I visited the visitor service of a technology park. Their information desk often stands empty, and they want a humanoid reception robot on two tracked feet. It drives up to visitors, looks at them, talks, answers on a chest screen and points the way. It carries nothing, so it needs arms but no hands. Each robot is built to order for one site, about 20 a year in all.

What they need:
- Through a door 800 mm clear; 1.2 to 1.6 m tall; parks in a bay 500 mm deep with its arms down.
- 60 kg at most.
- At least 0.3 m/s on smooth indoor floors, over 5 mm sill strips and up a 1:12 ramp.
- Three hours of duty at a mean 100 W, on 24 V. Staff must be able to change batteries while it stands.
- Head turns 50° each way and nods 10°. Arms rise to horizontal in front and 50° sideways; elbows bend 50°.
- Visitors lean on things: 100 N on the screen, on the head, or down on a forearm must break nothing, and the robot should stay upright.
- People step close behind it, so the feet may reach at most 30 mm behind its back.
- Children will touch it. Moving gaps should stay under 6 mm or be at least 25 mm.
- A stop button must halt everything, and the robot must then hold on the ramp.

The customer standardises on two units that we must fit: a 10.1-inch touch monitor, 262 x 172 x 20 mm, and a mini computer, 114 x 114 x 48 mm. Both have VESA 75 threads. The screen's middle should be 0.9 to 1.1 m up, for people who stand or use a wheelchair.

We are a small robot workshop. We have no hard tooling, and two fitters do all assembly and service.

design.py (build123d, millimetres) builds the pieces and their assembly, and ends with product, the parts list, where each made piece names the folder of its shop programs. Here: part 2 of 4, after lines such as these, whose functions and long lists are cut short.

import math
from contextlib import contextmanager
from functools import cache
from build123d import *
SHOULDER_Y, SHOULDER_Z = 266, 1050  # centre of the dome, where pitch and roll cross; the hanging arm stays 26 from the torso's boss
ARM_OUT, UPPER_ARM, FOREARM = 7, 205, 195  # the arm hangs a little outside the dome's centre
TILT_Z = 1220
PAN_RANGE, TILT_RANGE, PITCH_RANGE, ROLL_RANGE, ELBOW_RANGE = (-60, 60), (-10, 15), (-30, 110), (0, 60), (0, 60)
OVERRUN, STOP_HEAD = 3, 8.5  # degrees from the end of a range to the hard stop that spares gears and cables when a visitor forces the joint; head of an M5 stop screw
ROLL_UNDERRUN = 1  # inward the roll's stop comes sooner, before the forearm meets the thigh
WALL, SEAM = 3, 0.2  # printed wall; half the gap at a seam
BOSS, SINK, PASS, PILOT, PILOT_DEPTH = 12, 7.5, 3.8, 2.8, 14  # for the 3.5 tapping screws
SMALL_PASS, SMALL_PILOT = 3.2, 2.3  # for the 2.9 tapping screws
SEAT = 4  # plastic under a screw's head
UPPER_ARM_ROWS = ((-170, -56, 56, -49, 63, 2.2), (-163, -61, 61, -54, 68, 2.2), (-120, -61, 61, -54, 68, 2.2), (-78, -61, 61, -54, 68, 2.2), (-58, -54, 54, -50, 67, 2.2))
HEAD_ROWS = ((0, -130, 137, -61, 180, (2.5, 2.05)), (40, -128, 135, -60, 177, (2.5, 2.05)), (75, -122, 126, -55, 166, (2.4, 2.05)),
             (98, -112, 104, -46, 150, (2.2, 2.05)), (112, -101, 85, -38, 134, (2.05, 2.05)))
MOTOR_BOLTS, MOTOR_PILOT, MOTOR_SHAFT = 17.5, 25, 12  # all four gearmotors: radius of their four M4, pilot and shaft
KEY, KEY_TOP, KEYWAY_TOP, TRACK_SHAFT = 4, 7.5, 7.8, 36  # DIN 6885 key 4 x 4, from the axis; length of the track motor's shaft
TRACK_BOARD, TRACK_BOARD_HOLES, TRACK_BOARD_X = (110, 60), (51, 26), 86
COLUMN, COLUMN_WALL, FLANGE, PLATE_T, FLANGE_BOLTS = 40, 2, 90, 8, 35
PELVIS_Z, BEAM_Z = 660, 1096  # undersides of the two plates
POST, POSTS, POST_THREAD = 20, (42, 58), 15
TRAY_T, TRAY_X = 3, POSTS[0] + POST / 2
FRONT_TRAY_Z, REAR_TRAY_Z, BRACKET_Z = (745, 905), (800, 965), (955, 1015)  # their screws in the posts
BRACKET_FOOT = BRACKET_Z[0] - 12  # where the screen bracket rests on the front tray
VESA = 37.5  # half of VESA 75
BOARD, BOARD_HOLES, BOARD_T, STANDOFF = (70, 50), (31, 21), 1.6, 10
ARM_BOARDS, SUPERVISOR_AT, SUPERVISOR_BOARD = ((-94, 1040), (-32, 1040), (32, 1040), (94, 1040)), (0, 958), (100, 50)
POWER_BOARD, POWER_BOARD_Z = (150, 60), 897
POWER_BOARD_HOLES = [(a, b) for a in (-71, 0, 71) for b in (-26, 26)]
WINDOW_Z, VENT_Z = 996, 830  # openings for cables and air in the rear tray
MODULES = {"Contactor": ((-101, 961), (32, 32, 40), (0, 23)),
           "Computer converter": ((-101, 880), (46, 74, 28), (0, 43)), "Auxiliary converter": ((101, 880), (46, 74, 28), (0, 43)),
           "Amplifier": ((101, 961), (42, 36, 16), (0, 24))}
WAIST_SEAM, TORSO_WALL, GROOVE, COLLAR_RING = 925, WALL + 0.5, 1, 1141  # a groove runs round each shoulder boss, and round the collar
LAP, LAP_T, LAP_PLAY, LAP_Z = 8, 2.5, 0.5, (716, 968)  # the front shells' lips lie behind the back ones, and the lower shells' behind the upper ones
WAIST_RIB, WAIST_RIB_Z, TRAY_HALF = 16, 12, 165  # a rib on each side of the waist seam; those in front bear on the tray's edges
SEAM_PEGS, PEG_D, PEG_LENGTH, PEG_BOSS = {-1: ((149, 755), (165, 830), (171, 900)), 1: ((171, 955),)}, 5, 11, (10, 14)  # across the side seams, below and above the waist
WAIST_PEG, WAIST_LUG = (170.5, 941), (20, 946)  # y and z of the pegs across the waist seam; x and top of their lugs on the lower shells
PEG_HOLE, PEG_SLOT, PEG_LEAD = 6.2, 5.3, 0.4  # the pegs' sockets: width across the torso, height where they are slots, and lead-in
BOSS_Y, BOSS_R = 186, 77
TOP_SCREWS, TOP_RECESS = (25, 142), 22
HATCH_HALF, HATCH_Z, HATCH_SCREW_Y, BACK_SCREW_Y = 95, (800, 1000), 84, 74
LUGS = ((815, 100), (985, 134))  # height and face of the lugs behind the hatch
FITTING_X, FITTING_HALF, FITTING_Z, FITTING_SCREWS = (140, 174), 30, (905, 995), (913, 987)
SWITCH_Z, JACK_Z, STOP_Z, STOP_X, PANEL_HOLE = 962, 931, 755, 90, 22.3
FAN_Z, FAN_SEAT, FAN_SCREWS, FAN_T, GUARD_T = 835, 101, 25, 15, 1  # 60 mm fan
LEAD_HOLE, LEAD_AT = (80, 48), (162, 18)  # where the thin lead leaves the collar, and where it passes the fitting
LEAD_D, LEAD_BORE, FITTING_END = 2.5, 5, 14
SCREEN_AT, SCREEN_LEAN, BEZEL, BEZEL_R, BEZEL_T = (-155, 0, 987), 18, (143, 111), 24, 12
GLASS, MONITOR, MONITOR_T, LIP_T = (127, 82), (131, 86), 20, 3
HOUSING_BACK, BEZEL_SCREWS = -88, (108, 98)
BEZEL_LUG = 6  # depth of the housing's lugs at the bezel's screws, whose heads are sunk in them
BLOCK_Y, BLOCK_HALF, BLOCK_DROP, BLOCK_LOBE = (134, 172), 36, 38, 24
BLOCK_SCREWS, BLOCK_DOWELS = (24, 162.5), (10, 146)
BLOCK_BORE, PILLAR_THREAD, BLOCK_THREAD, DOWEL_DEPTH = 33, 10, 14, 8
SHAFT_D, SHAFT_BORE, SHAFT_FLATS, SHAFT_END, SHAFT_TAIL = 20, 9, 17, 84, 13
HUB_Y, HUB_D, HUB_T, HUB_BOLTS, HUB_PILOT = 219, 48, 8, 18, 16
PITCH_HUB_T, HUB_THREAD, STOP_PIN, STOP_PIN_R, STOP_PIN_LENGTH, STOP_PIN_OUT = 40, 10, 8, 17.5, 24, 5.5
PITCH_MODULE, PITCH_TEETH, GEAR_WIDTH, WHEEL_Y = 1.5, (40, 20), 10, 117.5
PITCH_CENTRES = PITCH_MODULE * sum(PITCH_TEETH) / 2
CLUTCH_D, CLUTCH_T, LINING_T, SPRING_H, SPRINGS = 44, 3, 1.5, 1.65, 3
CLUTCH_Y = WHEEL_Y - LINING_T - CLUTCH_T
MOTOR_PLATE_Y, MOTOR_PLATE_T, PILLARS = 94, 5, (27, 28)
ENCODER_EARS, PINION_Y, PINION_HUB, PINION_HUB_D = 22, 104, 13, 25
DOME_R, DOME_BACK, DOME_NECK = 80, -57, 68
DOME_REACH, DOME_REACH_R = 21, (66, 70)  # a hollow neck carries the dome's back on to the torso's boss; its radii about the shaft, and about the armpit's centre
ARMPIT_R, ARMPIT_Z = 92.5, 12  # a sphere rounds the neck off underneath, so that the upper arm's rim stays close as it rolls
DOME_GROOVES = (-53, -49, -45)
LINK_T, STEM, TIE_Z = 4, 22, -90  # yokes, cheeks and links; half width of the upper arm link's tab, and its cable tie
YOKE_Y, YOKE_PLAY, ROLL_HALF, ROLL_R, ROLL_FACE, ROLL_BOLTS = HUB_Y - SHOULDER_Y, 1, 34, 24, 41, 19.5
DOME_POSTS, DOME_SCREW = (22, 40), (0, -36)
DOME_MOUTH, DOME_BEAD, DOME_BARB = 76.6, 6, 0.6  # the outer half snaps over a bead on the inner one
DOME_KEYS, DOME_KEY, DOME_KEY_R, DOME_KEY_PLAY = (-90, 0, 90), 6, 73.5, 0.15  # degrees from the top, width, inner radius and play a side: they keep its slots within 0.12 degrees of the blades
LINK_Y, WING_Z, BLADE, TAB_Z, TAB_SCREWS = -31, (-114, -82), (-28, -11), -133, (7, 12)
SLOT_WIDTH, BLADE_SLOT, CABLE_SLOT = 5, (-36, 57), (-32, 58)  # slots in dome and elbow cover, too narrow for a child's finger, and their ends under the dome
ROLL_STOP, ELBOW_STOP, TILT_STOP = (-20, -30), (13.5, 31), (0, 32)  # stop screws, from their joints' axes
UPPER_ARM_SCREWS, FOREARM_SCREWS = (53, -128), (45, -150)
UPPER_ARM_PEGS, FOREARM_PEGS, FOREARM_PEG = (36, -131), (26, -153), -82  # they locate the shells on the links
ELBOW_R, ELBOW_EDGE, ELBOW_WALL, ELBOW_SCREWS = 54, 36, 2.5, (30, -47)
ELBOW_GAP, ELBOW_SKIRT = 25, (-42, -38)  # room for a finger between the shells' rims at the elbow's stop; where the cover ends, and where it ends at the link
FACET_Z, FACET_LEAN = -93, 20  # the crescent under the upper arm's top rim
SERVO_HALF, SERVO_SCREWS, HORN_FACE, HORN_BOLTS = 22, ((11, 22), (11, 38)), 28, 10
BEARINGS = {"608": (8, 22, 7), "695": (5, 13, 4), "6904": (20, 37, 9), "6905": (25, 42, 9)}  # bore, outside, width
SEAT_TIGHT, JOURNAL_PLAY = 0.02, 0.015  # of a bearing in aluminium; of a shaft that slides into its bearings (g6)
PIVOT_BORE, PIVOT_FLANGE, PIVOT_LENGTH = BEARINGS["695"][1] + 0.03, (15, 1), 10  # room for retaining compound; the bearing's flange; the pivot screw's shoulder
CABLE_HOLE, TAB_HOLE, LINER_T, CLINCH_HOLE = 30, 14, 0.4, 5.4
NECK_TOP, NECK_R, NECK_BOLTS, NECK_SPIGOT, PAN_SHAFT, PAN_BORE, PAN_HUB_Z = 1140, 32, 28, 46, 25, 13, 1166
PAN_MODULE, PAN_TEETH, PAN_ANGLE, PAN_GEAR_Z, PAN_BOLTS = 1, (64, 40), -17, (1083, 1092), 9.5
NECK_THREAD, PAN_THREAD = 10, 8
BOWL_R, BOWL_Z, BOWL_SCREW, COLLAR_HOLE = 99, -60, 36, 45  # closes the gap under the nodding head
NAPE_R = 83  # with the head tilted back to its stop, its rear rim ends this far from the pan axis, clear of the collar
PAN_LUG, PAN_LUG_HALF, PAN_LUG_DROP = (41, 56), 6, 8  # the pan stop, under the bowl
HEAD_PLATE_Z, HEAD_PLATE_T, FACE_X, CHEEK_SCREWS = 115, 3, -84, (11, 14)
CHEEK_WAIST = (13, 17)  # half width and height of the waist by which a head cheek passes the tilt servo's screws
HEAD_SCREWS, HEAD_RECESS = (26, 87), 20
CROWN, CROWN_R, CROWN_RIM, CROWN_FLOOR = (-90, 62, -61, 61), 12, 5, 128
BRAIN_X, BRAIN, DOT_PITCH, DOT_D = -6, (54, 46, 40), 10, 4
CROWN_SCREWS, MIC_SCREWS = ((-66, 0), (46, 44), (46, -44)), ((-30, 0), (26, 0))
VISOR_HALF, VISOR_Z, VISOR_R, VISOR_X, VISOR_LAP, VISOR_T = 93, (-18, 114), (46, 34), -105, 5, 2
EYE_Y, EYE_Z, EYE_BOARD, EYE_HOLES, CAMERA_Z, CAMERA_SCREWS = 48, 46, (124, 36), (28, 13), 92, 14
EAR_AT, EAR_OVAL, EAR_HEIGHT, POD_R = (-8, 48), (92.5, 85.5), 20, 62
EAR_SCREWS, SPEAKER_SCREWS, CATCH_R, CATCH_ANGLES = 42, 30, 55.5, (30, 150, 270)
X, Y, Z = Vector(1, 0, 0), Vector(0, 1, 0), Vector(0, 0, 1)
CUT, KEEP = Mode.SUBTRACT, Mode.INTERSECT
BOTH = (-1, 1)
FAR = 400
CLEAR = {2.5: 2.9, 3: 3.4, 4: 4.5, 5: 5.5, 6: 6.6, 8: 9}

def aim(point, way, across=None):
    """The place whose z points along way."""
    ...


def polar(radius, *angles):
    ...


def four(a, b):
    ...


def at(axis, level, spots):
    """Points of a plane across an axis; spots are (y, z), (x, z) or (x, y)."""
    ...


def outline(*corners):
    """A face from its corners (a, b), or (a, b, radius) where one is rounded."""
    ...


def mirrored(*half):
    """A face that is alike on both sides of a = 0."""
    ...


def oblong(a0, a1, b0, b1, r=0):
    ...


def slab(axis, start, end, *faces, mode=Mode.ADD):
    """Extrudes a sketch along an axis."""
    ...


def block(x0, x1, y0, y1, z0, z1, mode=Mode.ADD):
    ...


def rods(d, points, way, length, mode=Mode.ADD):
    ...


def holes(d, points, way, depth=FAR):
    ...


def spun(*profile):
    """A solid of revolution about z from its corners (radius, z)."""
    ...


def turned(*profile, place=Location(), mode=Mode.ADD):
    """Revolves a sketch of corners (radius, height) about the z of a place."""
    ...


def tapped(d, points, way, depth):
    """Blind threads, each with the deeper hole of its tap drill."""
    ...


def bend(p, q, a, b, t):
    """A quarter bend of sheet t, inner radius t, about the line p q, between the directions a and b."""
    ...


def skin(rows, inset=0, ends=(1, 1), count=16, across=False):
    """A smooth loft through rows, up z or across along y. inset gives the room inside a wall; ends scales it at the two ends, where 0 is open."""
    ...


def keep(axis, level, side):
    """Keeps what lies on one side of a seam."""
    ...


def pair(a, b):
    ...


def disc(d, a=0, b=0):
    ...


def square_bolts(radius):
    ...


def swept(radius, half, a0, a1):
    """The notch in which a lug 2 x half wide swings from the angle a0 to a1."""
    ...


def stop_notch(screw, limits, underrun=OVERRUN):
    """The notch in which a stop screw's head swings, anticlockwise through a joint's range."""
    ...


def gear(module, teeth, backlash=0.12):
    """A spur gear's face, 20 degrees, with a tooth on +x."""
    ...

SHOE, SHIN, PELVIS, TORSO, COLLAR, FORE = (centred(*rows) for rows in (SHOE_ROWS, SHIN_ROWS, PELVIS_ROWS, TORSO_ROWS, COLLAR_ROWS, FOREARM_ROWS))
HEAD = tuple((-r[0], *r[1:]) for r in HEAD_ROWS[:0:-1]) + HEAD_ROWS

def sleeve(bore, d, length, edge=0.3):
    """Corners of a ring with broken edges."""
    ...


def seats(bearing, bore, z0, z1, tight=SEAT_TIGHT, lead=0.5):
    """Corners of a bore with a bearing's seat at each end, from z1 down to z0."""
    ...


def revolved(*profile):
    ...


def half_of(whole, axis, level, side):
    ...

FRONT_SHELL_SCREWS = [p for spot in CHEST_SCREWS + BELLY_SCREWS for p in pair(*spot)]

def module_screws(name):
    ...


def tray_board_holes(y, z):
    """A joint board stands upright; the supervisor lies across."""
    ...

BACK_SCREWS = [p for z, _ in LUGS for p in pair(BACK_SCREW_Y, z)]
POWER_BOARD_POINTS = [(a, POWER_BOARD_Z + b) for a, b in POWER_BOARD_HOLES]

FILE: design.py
def make_rear_tray():
    """Its two tabs butt against the beam."""
    y = POSTS[1]
    with BuildPart() as tray:
        slab("x", TRAY_X, TRAY_X + TRAY_T, mirrored((90, 790, 10), (128, 826, 15), (128, 1078, 10), (y + 8, 1078, 4), (y + 8, BEAM_Z, 2), (y - 10, BEAM_Z, 2), (y - 10, 1078, 4)))
        slab("x", 0, FAR, oblong(-46, 46, WINDOW_Z - 10, WINDOW_Z + 7, 6), oblong(-46, 46, VENT_Z - 26, VENT_Z + 26, 10),
             *[oblong(s * 101 - 21, s * 101 + 21, WINDOW_Z - 5, WINDOW_Z + 6, 5) for s in BOTH], mode=CUT)
        holes(CLEAR[5], at("x", 0, [p for z in REAR_TRAY_Z for p in pair(POSTS[1], z)]), X)
        holes(CLINCH_HOLE, at("x", 0, BACK_SCREWS), X)
        holes(3, at("x", 0, [p for name in MODULES for p in module_screws(name)]), X)
        holes(4.2, at("x", 0, [p for spot in (*ARM_BOARDS, SUPERVISOR_AT) for p in tray_board_holes(*spot)] + POWER_BOARD_POINTS), X)
    return tray.part


def board(size, spots):
    with BuildPart() as bare:
        with BuildSketch():
            RectangleRounded(*size, 3)
            with Locations(*spots):
                Circle(1.6, mode=CUT)
        extrude(amount=BOARD_T)
    return bare.part


def make_joint_board():
    return board(BOARD, four(*BOARD_HOLES))


def make_track_board():
    return board(TRACK_BOARD, four(*TRACK_BOARD_HOLES))


def make_power_board():
    return board(POWER_BOARD, POWER_BOARD_HOLES)


def make_supervisor_board():
    return board(SUPERVISOR_BOARD, four(*BOARD_HOLES))


def make_eye_board():
    return board(EYE_BOARD, four(*EYE_HOLES))


# ================================================================ screen
SCREEN = Pos(*SCREEN_AT) * Rot(0, SCREEN_LEAN, 0)  # x into the screen, z up its face
FLOOR_DEPTH = LIP_T + MONITOR_T  # from the bezel's face to the monitor's back
LEAN_COS = math.cos(math.radians(SCREEN_LEAN))


def on_screen(depth, y, up):
    return (SCREEN * Pos(depth, y, up)).position


def screen_shadow(more, above=0):
    """The bezel's back edge as seen from straight ahead."""
    z, half = on_screen(BEZEL_T, 0, 0).Z, BEZEL[1] * LEAN_COS + more
    return oblong(-BEZEL[0] - more, BEZEL[0] + more, z - half, z + half + above, BEZEL_R + more)


def behind_screen(depth, mode):
    add(SCREEN * Solid.make_box(FAR, 2 * FAR, 2 * FAR, Plane((depth, -FAR, -FAR))), mode=mode)


BEZEL_POINTS = [on_screen(BEZEL_T, y, up) for y, up in four(*BEZEL_SCREWS)]


def make_screen_bezel():
    with BuildPart() as bezel:
        slab("x", 0, BEZEL_T, oblong(-BEZEL[0], BEZEL[0], -BEZEL[1], BEZEL[1], BEZEL_R))
        fillet(bezel.faces().sort_by(Axis.X)[0].edges(), 6)
        slab("x", 0, LIP_T, oblong(-GLASS[0], GLASS[0], -GLASS[1], GLASS[1], 5), mode=CUT)
        chamfer(bezel.faces().sort_by(Axis.X)[0].inner_wires()[0].edges(), LIP_T - 1)
        slab("x", LIP_T, BEZEL_T, oblong(-MONITOR[0] - 0.3, MONITOR[0] + 0.3, -MONITOR[1] - 0.3, MONITOR[1] + 0.3, 4), mode=CUT)
        level = (SCREEN.inverse() * Pos(X)).position - SCREEN.inverse().position
        holes(SMALL_PILOT, [Vector(BEZEL_T, y, up) + level for y, up in four(*BEZEL_SCREWS)], -level, 9.5)
    return bezel.part


def make_screen_housing():
    """White wedge between the bezel and the chest; its floor lies behind the monitor."""
    with BuildPart() as housing:
        slab("x", -FAR, HOUSING_BACK, screen_shadow(-0.5))
        behind_screen(BEZEL_T, KEEP)
        with BuildPart(mode=CUT):
            slab("x", -FAR, 0, screen_shadow(-0.5 - WALL))
            add(SCREEN * Solid.make_box(WALL, 2 * FAR, 2 * FAR, Plane((FLOOR_DEPTH, -FAR, -FAR))), mode=CUT)
            for p in BEZEL_POINTS:  # lugs for the bezel's screws
                block(p.X - 9, p.X + BEZEL_LUG, p.Y - 7, p.Y + 7, p.Z - math.copysign(5, p.Z - SCREEN_AT[2]), p.Z + math.copysign(15, p.Z - SCREEN_AT[2]), CUT)
        holes(SMALL_PASS, [p - X * 9 for p in BEZEL_POINTS], X, 13)
        holes(6.5, [p + X * WALL for p in BEZEL_POINTS], X)
        inward = on_screen(1, 0, 0) - on_screen(0, 0, 0)
        holes(CLEAR[4], [on_screen(FLOOR_DEPTH, y, up) for y, up in four(VESA, VESA)], inward, WALL)
        holes(34, [on_screen(FLOOR_DEPTH, 0, 0)], inward, WALL)
    return housing.part


def make_screen_bracket():  # VESA 75
    t, inner, web = TRAY_T, POSTS[1] + POST / 2, FLOOR_DEPTH + WALL
    local = lambda x, z: tuple((SCREEN.inverse() * Pos(x, 0, z)).position)[::2]
    back = -POSTS[0] + 9
    with BuildPart() as bracket:
        slab("x", web, web + t, oblong(t - inner, inner - t, -48, 48))
        for s in BOTH:
            bend((web + 2 * t, s * (inner - t), -48), (web + 2 * t, s * (inner - t), 48), -X, Y * s, t)
            slab("y", s * inner, s * (inner + t), outline((web + 2 * t, -48), (*local(-100, BRACKET_FOOT), 10), (*local(back, BRACKET_FOOT), 6),
                                                          (*local(back, BRACKET_Z[1] + 10), 6), (web + 2 * t, 48)))
        holes(CLEAR[5], at("y", -FAR / 2, [local(-POSTS[0], z) for z in BRACKET_Z]), Y)
        holes(CLEAR[4], at("x", web, four(VESA, VESA)), X, t)
        holes(34, [(web, 0, 0)], X, t)
    return bracket.part


# ================================================================ torso
def hatch_outline(more):
    return oblong(-HATCH_HALF - more, HATCH_HALF + more, HATCH_Z[0] - more, HATCH_Z[1] + more, 12 + more)


def insert_holes(d, points, way, length):
    """Seats of heat-set inserts, 2 deeper than these."""
    holes(d + 1, points, way, length + 2)


def shoulder_bosses(more=0):
    for s in BOTH:
        turned((0, 140), (BOSS_R + more + 2, 140), (BOSS_R + more, BOSS_Y, 3), (0, BOSS_Y), place=aim((0, 0, SHOULDER_Z), Y * s))


@cache
def torso():
    top = BEAM_Z + PLATE_T
    with BuildPart() as shell:
        add(skin(TORSO, count=30))
        with BuildPart(mode=CUT):
            shoulder_bosses(GROOVE)
            add(skin(TORSO, GROOVE, count=30), mode=CUT)
        shoulder_bosses()
        add(skin(COLLAR, count=8))
        with BuildPart(mode=CUT):
            block(-FAR, FAR, -FAR, FAR, COLLAR_RING, COLLAR_RING + GROOVE)
            add(skin(COLLAR, GROOVE, count=8), mode=CUT)
        with BuildPart(mode=CUT):
            add(skin(TORSO, TORSO_WALL, count=30))
            add(skin(COLLAR, TORSO_WALL, count=8))
            rods(2 * (BOSS_R - WALL - 1), [(0, WALL - BOSS_Y, SHOULDER_Z)], Y, 2 * (BOSS_Y - WALL))
            holes(TOP_RECESS + 5, at("z", top, four(*TOP_SCREWS)), Z)
            holes(BOSS, at("x", -TRAY_X - TRAY_T, FRONT_SHELL_SCREWS), -X)
            holes(50, [(STOP_X - 4, 0, STOP_Z)], X)
            for z, x in LUGS:
                holes(13, at("x", TRAY_X + TRAY_T, pair(BACK_SCREW_Y, z)), X, x - TRAY_X - TRAY_T - 1)
                for s in BOTH:
                    block(x - 12, FAR, s * (BACK_SCREW_Y - 8), s * (HATCH_HALF + 8), z - 9, z + 9, CUT)
        slab("x", -FAR, -70, screen_shadow(1.5, 1.5), mode=CUT)
        with BuildPart(mode=CUT):
            slab("x", LUGS[0][1], FAR, hatch_outline(0.4))
            for s in BOTH:
                block(0, LUGS[1][1], s * (BACK_SCREW_Y - 8), s * FAR, LUGS[1][0] - 9, LUGS[1][0] + 9, CUT)
        slab("z", 680, 702, oblong(-60, TRAY_X + 3, -96, 96, 10), mode=CUT)  # posts and cables
        slab("z", 1145, 4 * FAR, disc(2 * COLLAR_HOLE) + swept(PAN_LUG[1] + 2, PAN_LUG_HALF, 180 + PAN_RANGE[0] - OVERRUN, 180 + PAN_RANGE[1] + OVERRUN), mode=CUT)
        holes(HUB_D + 6, [(0, -FAR / 2, SHOULDER_Z)], Y)
        holes(TOP_RECESS, at("z", top + 5, four(*TOP_SCREWS)), Z)
        holes(CLEAR[4], at("z", top, four(*TOP_SCREWS)), Z)
        insert_holes(4, at("x", -TRAY_X - TRAY_T, FRONT_SHELL_SCREWS), -X, 8)
        holes(8.5, at("x", TRAY_X + TRAY_T + 5, BACK_SCREWS), X)
        holes(CLEAR[4], at("x", TRAY_X, BACK_SCREWS), X)
        for z, x in LUGS:
            insert_holes(4, at("x", x, pair(HATCH_SCREW_Y, z)), -X, 8)
        holes(44, [(STOP_X, 0, STOP_Z)], X)
        holes(PANEL_HOLE, [(STOP_X - 5, 0, STOP_Z)], X)
        holes(LEAD_BORE, at("z", 1115, [LEAD_HOLE]), Z)
    return shell.part


def lining(outer, inner, x, y, z):
    """Adds what lies between two depths under the torso's skin, within the limits x and z, on both sides beyond y."""
    with BuildPart() as strip:
        for s in BOTH:
            block(*x, s * y, s * FAR, *z)
        add(skin(TORSO, outer, count=30), mode=KEEP)
        add(skin(TORSO, inner, count=30), mode=CUT)
    add(strip.part)


def seam_pegs(points, way):
    r = PEG_D / 2
    add([aim(p, way) * spun((0, 0), (r, 0), (r, PEG_LENGTH - 5), (r - 1.2, PEG_LENGTH), (0, PEG_LENGTH)) for p in points])


def seam_sockets(points, way):
    """A seam's top pair are slots across the torso, which keep its two shells level; those below are clearance holes."""
    top = max(p.Z for p in points)
    rods(PEG_BOSS[0], points, way, PEG_BOSS[1])
    for p in points:
        for more, depth, taper in ((0, PEG_LENGTH, 0), (2 * PEG_LEAD, 2 * PEG_LEAD, 30)):  # the bore, then its lead-in
            with BuildSketch(Plane(aim(p, way, Y))) as socket:
                if p.Z == top:
                    SlotOverall(PEG_HOLE + more, PEG_SLOT + more)
                else:
                    Circle((PEG_HOLE + more) / 2)
            extrude(socket.sketch, depth, taper=taper, mode=CUT)


def torso_quarter(back, upper):
    """back, upper: 1 or -1. Lips lie behind its seams, and tapered pegs draw it into line with its neighbours as it slides on along x."""
    lip, inner, (lug_x, lug_top) = TORSO_WALL + LAP_PLAY, TORSO_WALL + LAP_PLAY + LAP_T, WAIST_LUG
    opening, rib = HATCH_HALF + 2 if back > 0 else BEZEL[0] + 3, WAIST_SEAM + upper * WAIST_RIB_Z
    start = LAP + LAP_PLAY if back > 0 else -SEAM
    side_pegs = at("x", back * SEAM, [p for spot in SEAM_PEGS[upper] for p in pair(*spot)])
    waist_pegs = at("x", back * (lug_x + upper * SEAM), pair(*WAIST_PEG))
    with BuildPart() as quarter:
        add(torso())
        keep("x", 0, back)
        keep("z", WAIST_SEAM, upper)
        lining(GROOVE, WAIST_RIB, (back * (lug_x + 1) if upper > 0 else start, back * FAR), opening if back > 0 else TRAY_HALF + LAP_PLAY, (rib - WALL / 2, rib + WALL / 2))
        if upper > 0:
            seam_sockets(waist_pegs, X * back)
        else:
            lining(GROOVE, inner, (start, back * FAR), opening, (rib, WAIST_SEAM - SEAM))
            lining(lip, inner, (start if back > 0 else LAP, back * FAR), opening, (WAIST_SEAM - LAP, WAIST_SEAM + LAP))
            lining(lip, WAIST_RIB, (back * (LAP + 1), back * (lug_x - SEAM)), TRAY_HALF + 1, (rib, lug_top))
            seam_pegs(waist_pegs, X * back)
        if back > 0:
            seam_sockets(side_pegs, X)
        else:
            height = (lug_top + 1, LAP_Z[1]) if upper > 0 else (LAP_Z[0], WAIST_SEAM - SEAM)
            lining(GROOVE, inner, (-LAP, -SEAM), POSTS[1], height)
            lining(lip, inner, (-LAP, LAP), POSTS[1], height)
            holes(PEG_BOSS[0] + PEG_HOLE - PEG_D, side_pegs, X, PEG_BOSS[1])
            rods(PEG_BOSS[0], side_pegs, -X, PEG_BOSS[1])
            seam_pegs(side_pegs, X)
    return quarter.part


def make_chest():
    return torso_quarter(-1, 1)


def make_belly():
    return torso_quarter(-1, -1)


def make_upper_back():
    return torso_quarter(1, 1)


def make_lower_back():
    return torso_quarter(1, -1)


FAN_POINTS = [(a, FAN_Z + b) for a, b in pair(FAN_SCREWS, FAN_SCREWS)] + [(a, FAN_Z + b) for a, b in pair(FAN_SCREWS, -FAN_SCREWS)]


def make_hatch():
    seat = FITTING_X[0]
    with BuildPart() as hatch:
        add(skin(TORSO, count=30))
        slab("x", 90, FAR, hatch_outline(0), mode=KEEP)
        with BuildPart(mode=CUT):
            add(skin(TORSO, TORSO_WALL, count=30))
            for z, x in LUGS:
                holes(14, at("x", x, pair(HATCH_SCREW_Y, z)), X)
            block(seat - SEAT, FAR, -FITTING_HALF - 3, FITTING_HALF + 3, FITTING_Z[0] - 3, FITTING_Z[1] + 3, CUT)
            slab("x", FAN_SEAT, FAR, oblong(-31, 31, FAN_Z - 31, FAN_Z + 31, 5), mode=CUT)
            rods(54, [(FAN_SEAT - 1, 0, FAN_Z)], X, 8)
        slab("x", FAN_SEAT, FAR, *[oblong(-half, half, FAN_Z + 7 * k - 2, FAN_Z + 7 * k + 2, 1.5) for k, half in zip(range(-3, 4), (14, 21, 25, 26, 25, 21, 14))], mode=CUT)
        holes(PILOT, at("x", FAN_SEAT, FAN_POINTS), X, 10.5)
        for z, x in LUGS:
            holes(8.5, at("x", x + SEAT, pair(HATCH_SCREW_Y, z)), X)
            holes(CLEAR[4], at("x", x, pair(HATCH_SCREW_Y, z)), X)
        slab("x", seat, FAR, oblong(-FITTING_HALF - 0.3, FITTING_HALF + 0.3, FITTING_Z[0] - 0.3, FITTING_Z[1] + 0.3, 6), mode=CUT)
        slab("x", 100, FAR, oblong(-22, 22, FITTING_Z[0] + 15, FITTING_Z[1] - 15, 5), mode=CUT)
        holes(PASS, at("x", 100, [(0, z) for z in FITTING_SCREWS]), X)
    return hatch.part


def make_rear_fitting():
    """Black box on the back, with the main switch and the charge socket."""
    (x0, x1), (z0, z1) = FITTING_X, FITTING_Z
    with BuildPart() as fitting:
        slab("x", x0, x1, oblong(-FITTING_HALF, FITTING_HALF, z0, z1, 6))
        chamfer(fitting.faces().sort_by(Axis.X)[-1].edges(), 3)
        slab("x", x0, x1 - WALL, oblong(4 - FITTING_HALF, FITTING_HALF - 4, z0 + FITTING_END, z1 - FITTING_END, 4), mode=CUT)
        holes(PILOT, at("x", x0, [(0, z) for z in FITTING_SCREWS]), X, PILOT_DEPTH)
        holes(PANEL_HOLE, [(x0, 0, SWITCH_Z)], X)
        holes(8.2, [(x0, 0, JACK_Z)], X)
        holes(LEAD_BORE, at("z", z0, [LEAD_AT]), Z)  # the thin lead passes through, and comes back in
        holes(LEAD_BORE, [(LEAD_AT[0], -LEAD_AT[1], z0)], Z, 20)
    return fitting.part


# ================================================================ shoulder drive
BLOCK_LENGTH, BLOCK_TOP = BLOCK_Y[1] - BLOCK_Y[0], BEAM_Z - SHOULDER_Z
BLOCK_TAPS, BLOCK_PINS = (at("y", BLOCK_TOP, pair(x, y - BLOCK_Y[0])) for x, y in (BLOCK_SCREWS, BLOCK_DOWELS))


def block_outline():
    return mirrored((BLOCK_LOBE - 2, -PITCH_CENTRES - BLOCK_LOBE, 8), (BLOCK_HALF, -BLOCK_DROP, 8), (BLOCK_HALF, BLOCK_TOP))


def make_shoulder_block():
    """Holds the shaft's two 6904 bearings, and a third for the pinion's outer end. z runs along the shaft, y up."""
    both = seats("6904", BLOCK_BORE, 0, BLOCK_LENGTH)
    with BuildPart() as housing:
        slab("z", 0, BLOCK_LENGTH, block_outline())
        turned((0, 0), (0, BLOCK_LENGTH), *both, mode=CUT)
        turned((0, 0), (0, BLOCK_LENGTH), (BLOCK_BORE / 2, BLOCK_LENGTH), *both[4:], place=Pos(0, -PITCH_CENTRES), mode=CUT)
        for z, way in ((0, Z), (BLOCK_LENGTH, -Z)):  # for the pillars, and for the stop plate
            tapped(5, at("z", z, four(*PILLARS)), way, PILLAR_THREAD)
        tapped(6, BLOCK_TAPS, -Y, BLOCK_THREAD)
        add([aim(p, -Y) * spun((0, 0), (2, 0), (2, DOWEL_DEPTH), (1.9, DOWEL_DEPTH), (1.9, DOWEL_DEPTH + 1), (0, DOWEL_DEPTH + 2.1)) for p in BLOCK_PINS], mode=CUT)
    return housing.part


SHAFT_THREAD, JOURNAL_R = (CLUTCH_Y - 14, CLUTCH_Y + 0.5), (SHAFT_D - JOURNAL_PLAY) / 2
SHAFT = ((SHAFT_BORE / 2 + 0.8, SHAFT_END), (SHAFT_TAIL / 2 - 0.5, SHAFT_END), (SHAFT_TAIL / 2, SHAFT_END + 0.5), (SHAFT_TAIL / 2, SHAFT_THREAD[0] - 0.5),
         (8, SHAFT_THREAD[0] + 1), (8, SHAFT_THREAD[1]), (SHAFT_D / 2 - 0.5, SHAFT_THREAD[1]), (JOURNAL_R, SHAFT_THREAD[1] + 0.5), (JOURNAL_R, BLOCK_Y[1]),
         (12, BLOCK_Y[1]), (12, HUB_Y - PITCH_HUB_T), (HUB_D / 2 - 0.5, HUB_Y - PITCH_HUB_T), (HUB_D / 2, HUB_Y - PITCH_HUB_T + 0.5), (HUB_D / 2, HUB_Y - 0.5), (HUB_D / 2 - 0.5, HUB_Y), (HUB_PILOT / 2, HUB_Y),
         (HUB_PILOT / 2, HUB_Y + 2.5), (HUB_PILOT / 2 - 0.5, HUB_Y + 3), (SHAFT_BORE / 2 + 0.8, HUB_Y + 3), (SHAFT_BORE / 2, HUB_Y + 2.2), (SHAFT_BORE / 2, SHAFT_END + 0.8))
FLATS_END = BLOCK_Y[0] - 1


def make_shoulder_shaft():
    """Hollow, for the arm's cables; the flats drive the clutch plates, and M16 x 1.5 sets the clutch."""
    with BuildPart() as shaft:
        turned(*SHAFT)
        for s in BOTH:
            block(s * SHAFT_FLATS / 2, s * SHAFT_D, -SHAFT_D, SHAFT_D, SHAFT_END, FLATS_END, CUT)
        tapped(4, at("z", HUB_Y, square_bolts(HUB_BOLTS)), -Z, HUB_THREAD)
        holes(STOP_PIN, [(0, STOP_PIN_R, HUB_Y)], -Z, PITCH_HUB_T)
    return shaft.part


def make_stop_plate():
    """The pin in the shaft's hub swings in its notch. It also keeps the outer bearing in the block."""
    notch = swept(STOP_PIN_R + STOP_PIN / 2 + 2, STOP_PIN / 2, 270 - PITCH_RANGE[1] - OVERRUN, 270 - PITCH_RANGE[0] + OVERRUN)
    with BuildPart() as plate:
        slab("y", -MOTOR_PLATE_T / 2, MOTOR_PLATE_T / 2, oblong(-BLOCK_HALF, BLOCK_HALF, -BLOCK_DROP + 1, BLOCK_DROP - 1, 8) - (disc(BLOCK_BORE) + notch))
        holes(CLEAR[5], at("y", -FAR / 2, four(*PILLARS)), Y)
    return plate.part


def make_clutch_spacer():
    return make_ring(SHAFT_D + 0.1, 24, 0, BLOCK_Y[0] - WHEEL_Y - GEAR_WIDTH - LINING_T - CLUTCH_T)


def make_bearing_spacer():
    return revolved(*sleeve(SHAFT_D + 0.1, 24, BLOCK_LENGTH - 2 * BEARINGS["6904"][2]))


def make_clutch_plate():
    with BuildPart() as plate:
        with BuildSketch():
            Circle(CLUTCH_D / 2)
            with BuildSketch(mode=CUT):
                Circle(SHAFT_D / 2 + 0.15)
                Rectangle(SHAFT_FLATS + 0.2, 2 * SHAFT_D, mode=KEEP)
        extrude(amount=CLUTCH_T)
    return plate.part


def make_pitch_wheel():
    with BuildPart() as wheel:
        slab("z", 0, GEAR_WIDTH, gear(PITCH_MODULE, PITCH_TEETH[0]))
        turned((0, 0), (SHAFT_D / 2 + 0.5, 0), (SHAFT_D / 2 + 0.03, 0.5), (SHAFT_D / 2 + 0.03, GEAR_WIDTH - 0.5), (SHAFT_D / 2 + 0.5, GEAR_WIDTH), (0, GEAR_WIDTH), mode=CUT)
    return wheel.part


PINION_TEETH_END, PINION_LENGTH = PINION_HUB + GEAR_WIDTH + 1, BLOCK_Y[0] + BEARINGS["6904"][2] - PINION_Y


def make_pitch_pinion():
    """Its journal runs in the block, 16 from the mesh, and takes two thirds of the tooth load off the gearmotor."""
    with BuildPart() as pinion:
        slab("z", PINION_HUB, PINION_TEETH_END, gear(PITCH_MODULE, PITCH_TEETH[1]))
        turned((0, 0), (PINION_HUB_D / 2 - 0.5, 0), (PINION_HUB_D / 2, 0.5), (PINION_HUB_D / 2, PINION_HUB), (JOURNAL_R, PINION_HUB),
               (JOURNAL_R, PINION_LENGTH - 0.8), (JOURNAL_R - 0.8, PINION_LENGTH), (0, PINION_LENGTH))
        turned((0, 0), (MOTOR_SHAFT / 2 + 0.4, 0), (MOTOR_SHAFT / 2, 0.4), (MOTOR_SHAFT / 2, PINION_LENGTH), (0, PINION_LENGTH), mode=CUT)
        block(0, KEYWAY_TOP, -KEY / 2, KEY / 2, 0, PINION_LENGTH, CUT)
        holes(4, [(0, 0, PINION_HUB / 2)], X)  # set screw on the key
    return pinion.part


PITCH_MOTOR_SCREWS = [(a, b - PITCH_CENTRES) for a, b in square_bolts(MOTOR_BOLTS)]


def make_motor_plate():
    """It floats on its four screws until the pinion's journal has centred the motor."""
    edge = PILLARS[0] + 8
    with BuildPart() as plate:
        slab("z", 0, MOTOR_PLATE_T, mirrored((24, -PITCH_CENTRES - 24, 16), (edge, -PILLARS[1] - 6, 10), (edge, PILLARS[1] + 8, 6)))
        holes(SHAFT_TAIL + 4, [(0, 0, 0)], Z)
        holes(MOTOR_PILOT + 0.3, [(0, -PITCH_CENTRES, 0)], Z)
        holes(CLEAR[4], at("z", 0, PITCH_MOTOR_SCREWS), Z)
        holes(CLEAR[5], at("z", 0, four(*PILLARS)), Z)
        holes(3, at("z", 0, pair(ENCODER_EARS, 0)), Z)
    return plate.part

# ================================================================ arm
ROLL_SCREWS = polar(ROLL_BOLTS, 70, -70, 150, -150)
HORN_SCREWS = square_bolts(HORN_BOLTS)


DOME_POINTS = pair(*DOME_POSTS) + [DOME_SCREW]


def make_yoke():  # the actuator is screwed to one cheek and clears the other
    t, half, fold = LINK_T, ROLL_HALF - LINK_T + YOKE_PLAY / 2, YOKE_Y + 2 * LINK_T
    side = outline((fold, -ROLL_R), (fold + t, -ROLL_R), (fold + t, -33, 3), (-8, -46), (31, -31, 3), (16, -15), (16, ROLL_R, 4), (fold, ROLL_R)) - stop_notch(ROLL_STOP, ROLL_RANGE, ROLL_UNDERRUN)
    middle = Pos(-YOKE_PLAY / 2, 0)
    with BuildPart() as yoke:
        slab("y", YOKE_Y, YOKE_Y + t, middle * mirrored((8, DOME_SCREW[1] - 8, 6), (12, -ROLL_R, 4), (half, -ROLL_R), (half, ROLL_R), (half - 4, ROLL_R + 2), (half, DOME_POSTS[1] + 7, 6)))
        for s in BOTH:
            x = s * half - YOKE_PLAY / 2
            bend((x, fold, -ROLL_R), (x, fold, ROLL_R), -Y, X * s, t)
            slab("x", x + s * t, x + 2 * s * t, side)
        slab("x", 0, FAR, oblong(-13.6, 40, -13.6, 13.6, 13.6), mode=CUT)  # the actuator's flange slides in here
        holes(CLEAR[3], at("x", 0, ROLL_SCREWS), X)
        holes(4, [(0, 0, 0)], -X)
        holes(HUB_PILOT + 0.2, [(0, 0, 0)], -Y)
        holes(CLEAR[4], at("y", YOKE_Y, square_bolts(HUB_BOLTS)), Y, t)
        holes(4, at("y", YOKE_Y, DOME_POINTS), Y, t)
    return yoke.part


TAB_POINTS = [(a, ARM_OUT + b) for a, b in four(*TAB_SCREWS)]
TIE_HOLES, TIE_HOLE = pair(5, TIE_Z), 4.2


def make_upper_arm_link():  # a channel whose web stays outside the dome: only its two blades pass the slots, edge on
    t, (low, high), (back, front), stem, half = LINK_T, WING_Z, BLADE, STEM, ROLL_FACE - LINK_T
    ear, ear_z, fold, root = UPPER_ARM_PEGS[0] + 9, UPPER_ARM_PEGS[1], TAB_Z + 2 * LINK_T, LINK_Y + 2 * LINK_T
    blade = outline((root, low), (-6, low, 4), (-6, high, 10), (front, -72, 20), (front, -34, 15), (16, -14, 14), (16, 16, 16), (-16, 16, 16), (back, -22, 20), (back, -64, 10),
                    (root, high + 7, 4), (root, high))
    with BuildPart() as link:
        slab("y", LINK_Y, LINK_Y + t, mirrored((stem, fold), (stem, fold + 3), (stem + t, fold + 3), (stem + t, ear_z - 9, 3), (ear, ear_z - 9, 5), (ear, ear_z + 9, 5),
                                               (half - t, ear_z + 12, 2), (half - t, low, 2), (half, low), (half, high)))
        for s in BOTH:
            bend((s * half, root, low), (s * half, root, high), -Y, X * s, t)
            slab("x", s * ROLL_FACE, s * (ROLL_FACE + t), blade)
        bend((-stem, root, fold), (stem, root, fold), -Y, -Z, t)
        slab("z", TAB_Z, TAB_Z + t, mirrored((stem, root), (stem, ARM_OUT + TAB_SCREWS[1] + 8, 4)))
        holes(4, at("z", TAB_Z, TAB_POINTS), Z, t)
        holes(TAB_HOLE, [(0, ARM_OUT, TAB_Z)], Z, t)  # the elbow's cable and its plug
        holes(5.4, at("y", 0, pair(*UPPER_ARM_PEGS)), -Y)
        holes(TIE_HOLE, at("y", 0, TIE_HOLES), -Y)
        holes(CLEAR[3], at("x", 0, HORN_SCREWS), X)
        holes(5, at("x", -FAR / 2, [ROLL_STOP]), X)
        holes(PIVOT_BORE, [(-FAR / 2, 0, 0)], X)
    return link.part


def arm_slots():
    """One for each blade of the link, and one for the elbow's cable."""
    x, half = ROLL_FACE + LINK_T / 2, SLOT_WIDTH / 2
    slab("z", -FAR, -25, *[oblong(s * x - half, s * x + half, *BLADE_SLOT, 1) for s in BOTH], oblong(-half, half, *CABLE_SLOT, 2), mode=CUT)


def armpit(more=0):
    with Locations((0, 0, ARMPIT_Z)):
        Sphere(ARMPIT_R + more, rotation=(90, 0, 0), mode=KEEP)


ALONG_Y = aim((0, 0, 0), Y, Z)


def dome_keys(key, mode):
    """Sets a key's outline (across, y) on the dome's mouth."""
    add([Rot(0, angle, 0) * Solid.extrude(Plane.XY.offset(DOME_KEY_R) * key, Z * (DOME_R - WALL / 2 - DOME_KEY_R)) for angle in DOME_KEYS], mode=mode)


def make_dome_inner():
    r, back, lip, bead = DOME_R, DOME_BACK, DOME_MOUTH - 0.3, DOME_MOUTH + DOME_BARB
    with BuildPart() as dome:
        turned((HUB_D / 2 + 2, back), (DOME_NECK, back, 1.5), (r, -11, r), (r, -SEAM), (lip, -SEAM), (lip, DOME_BEAD - 0.9), (bead, DOME_BEAD - 0.9), (bead, DOME_BEAD),
               (lip - 0.3, DOME_BEAD + 3), (HUB_D / 2 + 2, DOME_BEAD + 3), place=ALONG_Y)
        armpit()
        with BuildPart(mode=CUT):
            turned((0, back + WALL), (DOME_NECK - WALL + 0.5, back + WALL), (r - WALL - 0.5, -11), (lip - 2, -4), (lip - 2, 12), (0, 12), place=ALONG_Y)
            armpit(-WALL)
        neck = lambda less: (disc(2 * (DOME_REACH_R[0] - less)) & disc(2 * (DOME_REACH_R[1] - less), 0, ARMPIT_Z)).face()
        slab("y", back - DOME_REACH, back + 1, neck(0) - neck(WALL))
        for y in DOME_GROOVES:
            edge = DOME_NECK + (r - DOME_NECK) * (y - back) / (-11 - back)
            turned((edge - 0.9, y), (edge + 0.8, y - 1.6), (edge + 1.4, y + 1.6), place=ALONG_Y, mode=CUT)
        rods(BOSS + 1, at("y", back + 1, DOME_POINTS), Y, YOKE_Y - back - 1)
        holes(8.2, at("y", back, DOME_POINTS), Y, YOKE_Y - back - 5)
        holes(CLEAR[4], at("y", back, DOME_POINTS), Y, 20)
        dome_keys(oblong(-DOME_KEY / 2 - DOME_KEY_PLAY, DOME_KEY / 2 + DOME_KEY_PLAY, -SEAM, DOME_BEAD + 4), CUT)
        arm_slots()
    return dome.part


def make_dome_outer():
    """Three keys clock it in the inner half's notches. The upper arm's shell keeps it on; with that off, a blade in the seam prises it from the bead."""
    groove = DOME_MOUTH + DOME_BARB + 0.3
    with BuildPart() as dome:
        Sphere(DOME_R)
        with BuildPart(mode=CUT):
            Sphere(DOME_R - WALL)
            block(-FAR, FAR, DOME_BEAD + 4, FAR, -FAR, FAR, KEEP)
        keep("y", 0, 1)
        turned((0, 0), (DOME_MOUTH + 0.6, 0), (DOME_MOUTH, 1.2), (DOME_MOUTH, DOME_BEAD - 1), (groove, DOME_BEAD - 1), (groove, DOME_BEAD + 0.2), (DOME_MOUTH - 0.6, DOME_BEAD + 4.5),
               (0, DOME_BEAD + 4.5), place=ALONG_Y, mode=CUT)
        dome_keys(mirrored((DOME_KEY / 2 - 1, SEAM), (DOME_KEY / 2, 2.5), (DOME_KEY / 2, DOME_BEAD + 5)), Mode.ADD)
        arm_slots()
    return dome.part


def barrel(more=0):
    """The elbow cover's outer body, about y."""
    r = ELBOW_R + more
    return aim((0, 0, 0), Y) * spun((0, -r), (r, -r, ELBOW_EDGE + more), (r, r, ELBOW_EDGE + more), (0, r))


def vee(inset, z, way, half, clear=0):
    """Keeps what lies between two planes along y, clear inside the pair that meets at z and opens up or down by half degrees a side."""
    tip = z + way * (clear + inset) / math.sin(math.radians(half))
    slab("y", -FAR, FAR, mirrored((0, tip), (FAR * math.tan(math.radians(half)), tip + way * FAR)), mode=KEEP)


ELBOW_BEVEL = (90 - (ELBOW_RANGE[1] + OVERRUN) / 2, ELBOW_GAP / 2)  # at the stop the two shells' bevels are parallel
FACET = (FACET_Z + UPPER_ARM_ROWS[2][2] / math.tan(math.radians(FACET_LEAN)), -1, FACET_LEAN)


def arm_shell(rows, bevels, pegs, screws, link_y, seam_y):
    """A hollow shell whose bosses will pinch the link; the screws come from the inner side."""
    with BuildPart() as shell:
        add(skin(rows, count=24))
        for bevel in bevels:
            vee(0, *bevel)
        with BuildPart(mode=CUT):
            add(skin(rows, WALL, count=24))
            for bevel in bevels:
                vee(WALL, *bevel)
            holes(11, at("y", link_y, pegs), -Y)
            holes(11, at("y", seam_y, pegs), Y)
            holes(BOSS, at("y", -FAR / 2, screws), Y)
        holes(6.5, at("y", seam_y - SEAT, screws), -Y)
        holes(CLEAR[3], at("y", seam_y, screws), -Y)
    return shell.part


def inner_half(whole, pegs, link_y, seam_y):
    with BuildPart() as half:
        add(whole)
        keep("y", seam_y, -1)
        add([aim(p, Y) * spun((0, -1), (2.5, -1), (2.5, 2.5), (1.8, 3.5), (0, 3.5)) for p in at("y", link_y, pegs)])
    return half.part


def outer_half(whole, pegs, screws, link_face, seam_y):
    with BuildPart() as half:
        add(whole)
        keep("y", seam_y, 1)
        rods(11, at("y", link_face, pegs), Y, seam_y + 4 - link_face)
        insert_holes(3, at("y", seam_y + SEAM, screws), Y, 6)
    return half.part


@cache
def upper_arm():
    r = DOME_R + 2
    with BuildPart() as shell:
        add(arm_shell(UPPER_ARM_ROWS, ((-UPPER_ARM, 1, *ELBOW_BEVEL), FACET), pair(*UPPER_ARM_PEGS), pair(*UPPER_ARM_SCREWS), LINK_Y, ARM_OUT))
        with BuildPart(mode=CUT):
            turned((0, -70), (DOME_NECK - 1, -70), (r, -11, r), (r, r, r), (0, r), place=ALONG_Y)
            armpit(2)
        add(Pos(0, ARM_OUT, -UPPER_ARM) * barrel(2), mode=CUT)
        slab("z", WING_Z[1], 0, oblong(-ROLL_FACE - LINK_T - 0.6, ROLL_FACE + LINK_T + 0.6, BLADE[0] - 0.6, 0, 1), mode=CUT)  # room for the link's blades
    return shell.part


def make_upper_arm_inner():
    return inner_half(upper_arm(), pair(*UPPER_ARM_PEGS), LINK_Y, ARM_OUT)


def make_upper_arm_outer():
    return outer_half(upper_arm(), pair(*UPPER_ARM_PEGS), pair(*UPPER_ARM_SCREWS), LINK_Y + LINK_T, ARM_OUT)


FOREARM_LINK_Y = -SERVO_HALF - LINK_T
FOREARM_BOSSES = pair(*FOREARM_PEGS) + [(0, FOREARM_PEG)]


@cache
def forearm():
    with BuildPart() as shell:
        add(arm_shell(FORE, ((0, -1, *ELBOW_BEVEL),), FOREARM_BOSSES, pair(*FOREARM_SCREWS), FOREARM_LINK_Y, 0))
        add(barrel(1.5), mode=CUT)
    return shell.part


def make_forearm_inner():
    return inner_half(forearm(), FOREARM_BOSSES, FOREARM_LINK_Y, 0)


def make_forearm_outer():
    return outer_half(forearm(), FOREARM_BOSSES, pair(*FOREARM_SCREWS), -SERVO_HALF, 0)


def cheek(side, corners, x0, x1, top, edge, stop):
    """One of the two cheeks round a servo, under a flange whose top lies at top and which ends at edge. It takes the horn's spigot, or the bearing and the stop screw."""
    t, fold = LINK_T, side * (HORN_FACE - LINK_T)
    block(x0, x1, side * edge, fold, top - t, top)
    bend((x0, fold, top - 2 * t), (x1, fold, top - 2 * t), Z, Y * side, t)
    slab("y", side * HORN_FACE, side * (HORN_FACE + t), outline((x1, top - 2 * t), (x0, top - 2 * t), *corners))
    holes(PIVOT_BORE, [(0, 0, 0)], Y * side)
    holes(CLEAR[3], at("y", 0, HORN_SCREWS), Y * side)
    holes(5, at("y", 0, [stop]), Y * side)


def elbow_cheek(side):  # its neck is set back, so that the slots in the cover stay short
    top = UPPER_ARM + TAB_Z
    with BuildPart() as piece:
        cheek(side, ((-14, 53.5, 2), (11, 53.5, 4), (3, 24, 10), (-16, 8, 12), (-16, -16, 16), (16, -16, 16), (24, 48, 20)), -14, 24, top, 5, ELBOW_STOP)
        holes(CLEAR[4], at("z", top, pair(TAB_SCREWS[0], side * TAB_SCREWS[1])), -Z, LINK_T)
    return piece.part


def make_elbow_left_cheek():
    return elbow_cheek(-1)


def make_elbow_right_cheek():
    return elbow_cheek(1)


SERVO_POINTS = [(s * a, -b) for a, b in SERVO_SCREWS for s in BOTH]


def make_forearm_link():  # the two horns on top are the elbow's stops; in the left arm it lies the other way over
    (x, z), (lug, lug_z) = FOREARM_PEGS, ELBOW_SCREWS
    blank = mirrored((x + 7, z - 7, 5), (x + 7, z + 7, 5), (x, z + 18, 10), (x + 2, -66, 10), (lug + 6, lug_z - 7, 3), (lug + 6, lug_z + 6, 3), (x + 3, lug_z + 8, 3), (x + 3, -26, 10),
                     (24, -8, 10), (35, 16, 8), (24, 34, 6))
    with BuildPart() as link:
        slab("y", FOREARM_LINK_Y, -SERVO_HALF, blank - stop_notch(ELBOW_STOP, ELBOW_RANGE))
        holes(4, [(0, 0, 0)], -Y)
        holes(3, at("y", 0, pair(*ELBOW_SCREWS)), -Y)
        holes(CLEAR[3], at("y", 0, SERVO_POINTS), -Y)
        holes(5.4, at("y", 0, FOREARM_BOSSES), -Y)
    return link.part


@cache
def elbow_cover():
    lug, lug_z = ELBOW_SCREWS
    with BuildPart() as cover:
        add(barrel())
        add(barrel(-ELBOW_WALL), mode=CUT)
        block(-FAR, FAR, -FAR, FAR, -FAR, ELBOW_SKIRT[0], CUT)
        block(-FAR, FAR, FOREARM_LINK_Y, FOREARM_LINK_Y + LINK_T + 0.5, -FAR, ELBOW_SKIRT[1], CUT)
        for y in (-HORN_FACE - LINK_T / 2, 0, HORN_FACE + LINK_T / 2):  # slots for the cheeks and the cable
            block(-43, 43, y - SLOT_WIDTH / 2, y + SLOT_WIDTH / 2, 29, FAR, CUT)
        for s in BOTH:
            slab("y", FOREARM_LINK_Y - SEAT, FOREARM_LINK_Y, outline((s * (lug - 6), lug_z - 6, 4), (s * (lug + 4.5), lug_z - 6, 4), (s * (lug + 4.5), -37), (s * 42, -30), (s * (lug - 6), -30, 4)))
        holes(CLEAR[3], at("y", 0, pair(*ELBOW_SCREWS)), -Y)
    return cover.part


def make_elbow_cover_a():
    return half_of(elbow_cover(), "x", 0, -1)


def make_elbow_cover_b():
    return half_of(elbow_cover(), "x", 0, 1)


# ================================================================ neck
NECK_BOTTOM = BEAM_Z + PLATE_T - 4
PAN_SHAFT_END = NECK_BOTTOM - 3
PAN_WHEEL_SCREWS, PAN_SHAFT_SCREWS = (polar(PAN_BOLTS, a, a + 120, a + 240) for a in (0, PAN_ANGLE))


def make_neck_housing():
    seat = BEAM_Z + PLATE_T
    with BuildPart() as housing:
        turned((NECK_SPIGOT / 2 - 0.5, NECK_BOTTOM), (NECK_SPIGOT / 2, NECK_BOTTOM + 0.5), (NECK_SPIGOT / 2, seat), (NECK_R, seat), (NECK_R, seat + 16),
               (26, seat + 22), (26, NECK_TOP - 0.5), (25.5, NECK_TOP), *seats("6905", 38, NECK_BOTTOM, NECK_TOP))
        tapped(4, at("z", seat, square_bolts(NECK_BOLTS)), Z, NECK_THREAD)
    return housing.part


PAN_JOURNAL_R = (PAN_SHAFT - JOURNAL_PLAY) / 2
PAN_PROFILE = ((PAN_BORE / 2 + 0.5, PAN_SHAFT_END), (PAN_SHAFT / 2 - 0.5, PAN_SHAFT_END), (PAN_JOURNAL_R, PAN_SHAFT_END + 0.5), (PAN_JOURNAL_R, NECK_TOP), (14.5, NECK_TOP),
               (14.5, PAN_HUB_Z - HUB_T), (HUB_D / 2 - 0.5, PAN_HUB_Z - HUB_T), (HUB_D / 2, PAN_HUB_Z - HUB_T + 0.5), (HUB_D / 2, PAN_HUB_Z - 0.5), (HUB_D / 2 - 0.5, PAN_HUB_Z), (9, PAN_HUB_Z),
               (9, PAN_HUB_Z + 2.5), (8.5, PAN_HUB_Z + 3), (PAN_BORE / 2 + 0.8, PAN_HUB_Z + 3), (PAN_BORE / 2, PAN_HUB_Z + 2.2), (PAN_BORE / 2, PAN_SHAFT_END + 0.5))


def make_neck_spacer():
    return revolved(*sleeve(PAN_SHAFT + 0.1, 29, NECK_TOP - NECK_BOTTOM - 2 * BEARINGS["6905"][2]))


def make_pan_shaft():
    with BuildPart() as shaft:
        turned(*PAN_PROFILE)
        holes(4, at("z", PAN_HUB_Z, square_bolts(HUB_BOLTS)), -Z, HUB_T)
        tapped(3, at("z", PAN_SHAFT_END, PAN_SHAFT_SCREWS), Z, PAN_THREAD)
    return shaft.part


PAN_WIDTH = PAN_GEAR_Z[1] - PAN_GEAR_Z[0]


def make_pan_wheel():
    """Its hub bears on the lower bearing and centres on the shaft."""
    hub, socket = NECK_BOTTOM - PAN_GEAR_Z[0], PAN_SHAFT_END - PAN_GEAR_Z[0]
    with BuildPart() as wheel:
        slab("z", 0, PAN_WIDTH, gear(PAN_MODULE, PAN_TEETH[0]))
        rods(29.5, [(0, 0, PAN_WIDTH)], Z, hub - PAN_WIDTH)
        turned((0, 0), (PAN_BORE / 2 - 0.5, 0), (PAN_BORE / 2 - 0.5, socket), (PAN_SHAFT / 2 + 0.03, socket), (PAN_SHAFT / 2 + 0.03, hub - 0.4), (PAN_SHAFT / 2 + 0.4, hub), (0, hub), mode=CUT)
        holes(CLEAR[3], at("z", 0, PAN_WHEEL_SCREWS), Z, socket)
    return wheel.part


PAN_PINION_HEIGHT = BEAM_Z + PLATE_T + SERVO_HALF - HORN_FACE - PAN_GEAR_Z[0]


def make_pan_pinion():
    """It centres on the horn's spigot; the backlash is set by the play of the servo's screws."""
    with BuildPart() as pinion:
        slab("z", 0, PAN_WIDTH, gear(PAN_MODULE, PAN_TEETH[1]))
        rods(26, [(0, 0, PAN_WIDTH)], Z, PAN_PINION_HEIGHT - PAN_WIDTH)
        turned((0, 0), (PIVOT_BORE / 2, 0), (PIVOT_BORE / 2, PAN_PINION_HEIGHT - 0.3), (PIVOT_BORE / 2 + 0.3, PAN_PINION_HEIGHT), (0, PAN_PINION_HEIGHT), mode=CUT)
        holes(CLEAR[3], at("z", 0, HORN_SCREWS), Z)
    return pinion.part


HUB_Z = PAN_HUB_Z - TILT_Z
TILT_SERVO_SCREWS = [(b, s * a) for a, b in SERVO_SCREWS for s in BOTH]


def make_neck_bracket():
    """The notch on top stops the head's nod both ways."""
    t, half, fold = LINK_T, BOWL_SCREW + 6, SERVO_HALF - LINK_T
    upright = outline((-half, HUB_Z + 2 * t), (half, HUB_Z + 2 * t), (half + 4, -18, 10), (half + 4, 18, 6), (29, 18, 4), (25, 36, 4), (-25, 36, 4), (-25, -10, 10), (-half, HUB_Z + 24, 8))
    with BuildPart() as bracket:
        slab("z", HUB_Z, HUB_Z + t, mirrored((half, -20, 10), (half, fold)))
        bend((-half, fold, HUB_Z + 2 * t), (half, fold, HUB_Z + 2 * t), -Z, Y, t)
        slab("y", SERVO_HALF, SERVO_HALF + t, upright - stop_notch(TILT_STOP, [-a for a in TILT_RANGE[::-1]]))  # here the screw swings clockwise
        holes(18.2, [(0, 0, HUB_Z)], Z)
        holes(CLEAR[4], at("z", HUB_Z, square_bolts(HUB_BOLTS)), Z, t)
        holes(3, at("z", HUB_Z, pair(BOWL_SCREW, 0)), Z, t)
        holes(4, [(0, 0, 0)], Y)
        holes(CLEAR[3], at("y", 0, TILT_SERVO_SCREWS), Y)
    return bracket.part


def make_neck_bowl():
    with BuildPart() as bowl:
        Sphere(BOWL_R)
        block(-FAR, FAR, -FAR, FAR, BOWL_Z, -5, KEEP)
        with BuildPart(mode=CUT):
            Sphere(BOWL_R - 2.5)
            block(-FAR, FAR, -FAR, FAR, BOWL_Z + WALL, 0, KEEP)
            holes(10, at("z", HUB_Z, pair(BOWL_SCREW, 0)), -Z)
        block(-PAN_LUG[1], -PAN_LUG[0], -PAN_LUG_HALF, PAN_LUG_HALF, BOWL_Z - PAN_LUG_DROP, BOWL_Z)  # swings in the collar's notch
        holes(HUB_D + 0.6, [(0, 0, BOWL_Z)], Z)
        holes(CLEAR[3], at("z", BOWL_Z, pair(BOWL_SCREW, 0)), Z)
    return bowl.part


# ================================================================ head
PLATE_TOP = HEAD_PLATE_Z + HEAD_PLATE_T
EYE_POINTS = [(a, EYE_Z + b) for a, b in four(*EYE_HOLES)]
CAMERA_POINTS = [(s * CAMERA_SCREWS, CAMERA_Z + s * CAMERA_SCREWS) for s in BOTH]


def make_head_cheek():
    edge = ((16, -16, 16), (16, 4, 12), (*CHEEK_WAIST, 12))
    with BuildPart() as piece:
        cheek(1, (*[(-x, z, r) for x, z, r in edge[::-1]], *edge), -20, 20, HEAD_PLATE_Z, TAB_HOLE / 2 + 0.5, TILT_STOP)
        holes(4, at("z", HEAD_PLATE_Z, pair(*CHEEK_SCREWS)), -Z, LINK_T)
    return piece.part


def make_head_plate():  # carries the shells, the crown, the camera and the eyes
    t, half, fold, (ear_x, ear_y) = HEAD_PLATE_T, 64, FACE_X + 2 * HEAD_PLATE_T, HEAD_SCREWS
    side = ((-50, half, 10), (-ear_x - 11, ear_y + 10, 8), (ear_x + 11, ear_y + 10, 8), (58, 52, 10))
    with BuildPart() as plate:
        slab("z", HEAD_PLATE_Z, PLATE_TOP, outline((fold, half), *side, *[(x, -y, r) for x, y, r in side[::-1]], (fold, -half)))
        bend((fold, -half, PLATE_TOP - 2 * t), (fold, half, PLATE_TOP - 2 * t), Z, -X, t)
        slab("x", FACE_X, FACE_X + t, mirrored((half, EYE_Z - 22, 8), (half, PLATE_TOP - 2 * t)))
        slab("x", FACE_X, FACE_X + t, *[oblong(s * 42 - 12, s * 42 + 12, 70, 94, 6) for s in BOTH], disc(12, 0, CAMERA_Z), disc(16, 0, EYE_Z), mode=CUT)
        holes(4.2, at("x", FACE_X, EYE_POINTS), X, t)
        holes(CLEAR[2.5], at("x", FACE_X, CAMERA_POINTS), X, t)
        holes(CLEAR[4], at("z", PLATE_TOP, four(*CHEEK_SCREWS)), -Z, t)
        holes(TAB_HOLE, [(0, 0, PLATE_TOP)], -Z, t)
        holes(CLINCH_HOLE, at("z", PLATE_TOP, four(*HEAD_SCREWS)), -Z, t)
        holes(CLEAR[3], at("z", PLATE_TOP, MIC_SCREWS + CROWN_SCREWS), -Z, t)
    return plate.part


def head_skin(inset=0):
    return skin(HEAD, inset, count=17, across=True)


def crown_outline(more, square=False):
    x0, x1, y0, y1 = CROWN
    return oblong(x0 - more, x1 + more, y0 - more, y1 + more, 0 if square else CROWN_R + more)


def visor_outline(more=0):
    (z0, z1), (low, high), half = VISOR_Z, VISOR_R, VISOR_HALF + more
    return outline((-half, z0 - more, low + more), (half, z0 - more, low + more), (half, z1 + more, high + more), (-half, z1 + more, high + more))


EAR_POINTS = [(EAR_AT[0] + s * EAR_SCREWS, EAR_AT[1]) for s in BOTH]
EAR_Y = HEAD_ROWS[-1][0]


@cache
def head():
    with BuildPart() as shell:
        add(head_skin())
        with BuildPart(mode=CUT):
            add(head_skin(WALL + 0.5))
            holes(HEAD_RECESS + 5, at("z", PLATE_TOP, four(*HEAD_SCREWS)), Z)
            for s in BOTH:
                holes(10, at("y", s * (EAR_Y - PILOT_DEPTH), EAR_POINTS), Y * s)
        Sphere(BOWL_R + 3.5, rotation=(0, 0, 40), mode=CUT)  # the bowl's opening
        slab("z", PLATE_TOP, FAR, crown_outline(0.4), mode=CUT)
        with BuildPart(mode=CUT):  # the visor's opening, with a bevelled rim
            for depth, more in ((-45, 14), (35, -11)):
                with BuildSketch(Plane.YZ.offset(VISOR_X + depth)):
                    add(visor_outline(more))
            loft()
        holes(HEAD_RECESS, at("z", PLATE_TOP + 5, four(*HEAD_SCREWS)), Z)
        holes(CLEAR[4], at("z", PLATE_TOP, four(*HEAD_SCREWS)), Z)
        holes(PILOT, at("y", -FAR / 2, EAR_POINTS), Y)
        holes(14, [(0, -FAR / 2, EAR_AT[1])], Y)  # the speakers' leads
    return shell.part


def make_head_front():
    with BuildPart() as front:
        add(half_of(head(), "x", 0, -1))
        with BuildPart(mode=CUT):  # a groove down the middle of the chin
            block(-FAR, -10, -GROOVE / 2, GROOVE / 2, -FAR, VISOR_Z[0])
            add(head_skin(GROOVE), mode=CUT)
    return front.part


def make_head_back():
    with BuildPart() as back:
        add(half_of(head(), "x", 0, 1))
        holes(2 * NAPE_R, [(0, 0, 0)], -Z.rotate(Axis.Y, -TILT_RANGE[1] - OVERRUN))
    return back.part


VISOR_INSET, WINDOW_INSET = WALL + 0.6, -1.5


def behind_visor():
    return skin(HEAD, VISOR_INSET + VISOR_T, (0.8, 0.8), 17, True)


def make_visor():
    with BuildPart() as visor:
        add(head_skin(VISOR_INSET))
        block(-FAR, 0, -VISOR_HALF - VISOR_LAP, VISOR_HALF + VISOR_LAP, VISOR_Z[0] - VISOR_LAP, VISOR_Z[1] + VISOR_LAP, KEEP)
        add(behind_visor(), mode=CUT)
    return visor.part


DOT_GRID = [((i + j % 2 / 2) * DOT_PITCH, j * DOT_PITCH * 0.87) for i in range(-5, 5) for j in range(-4, 5)]
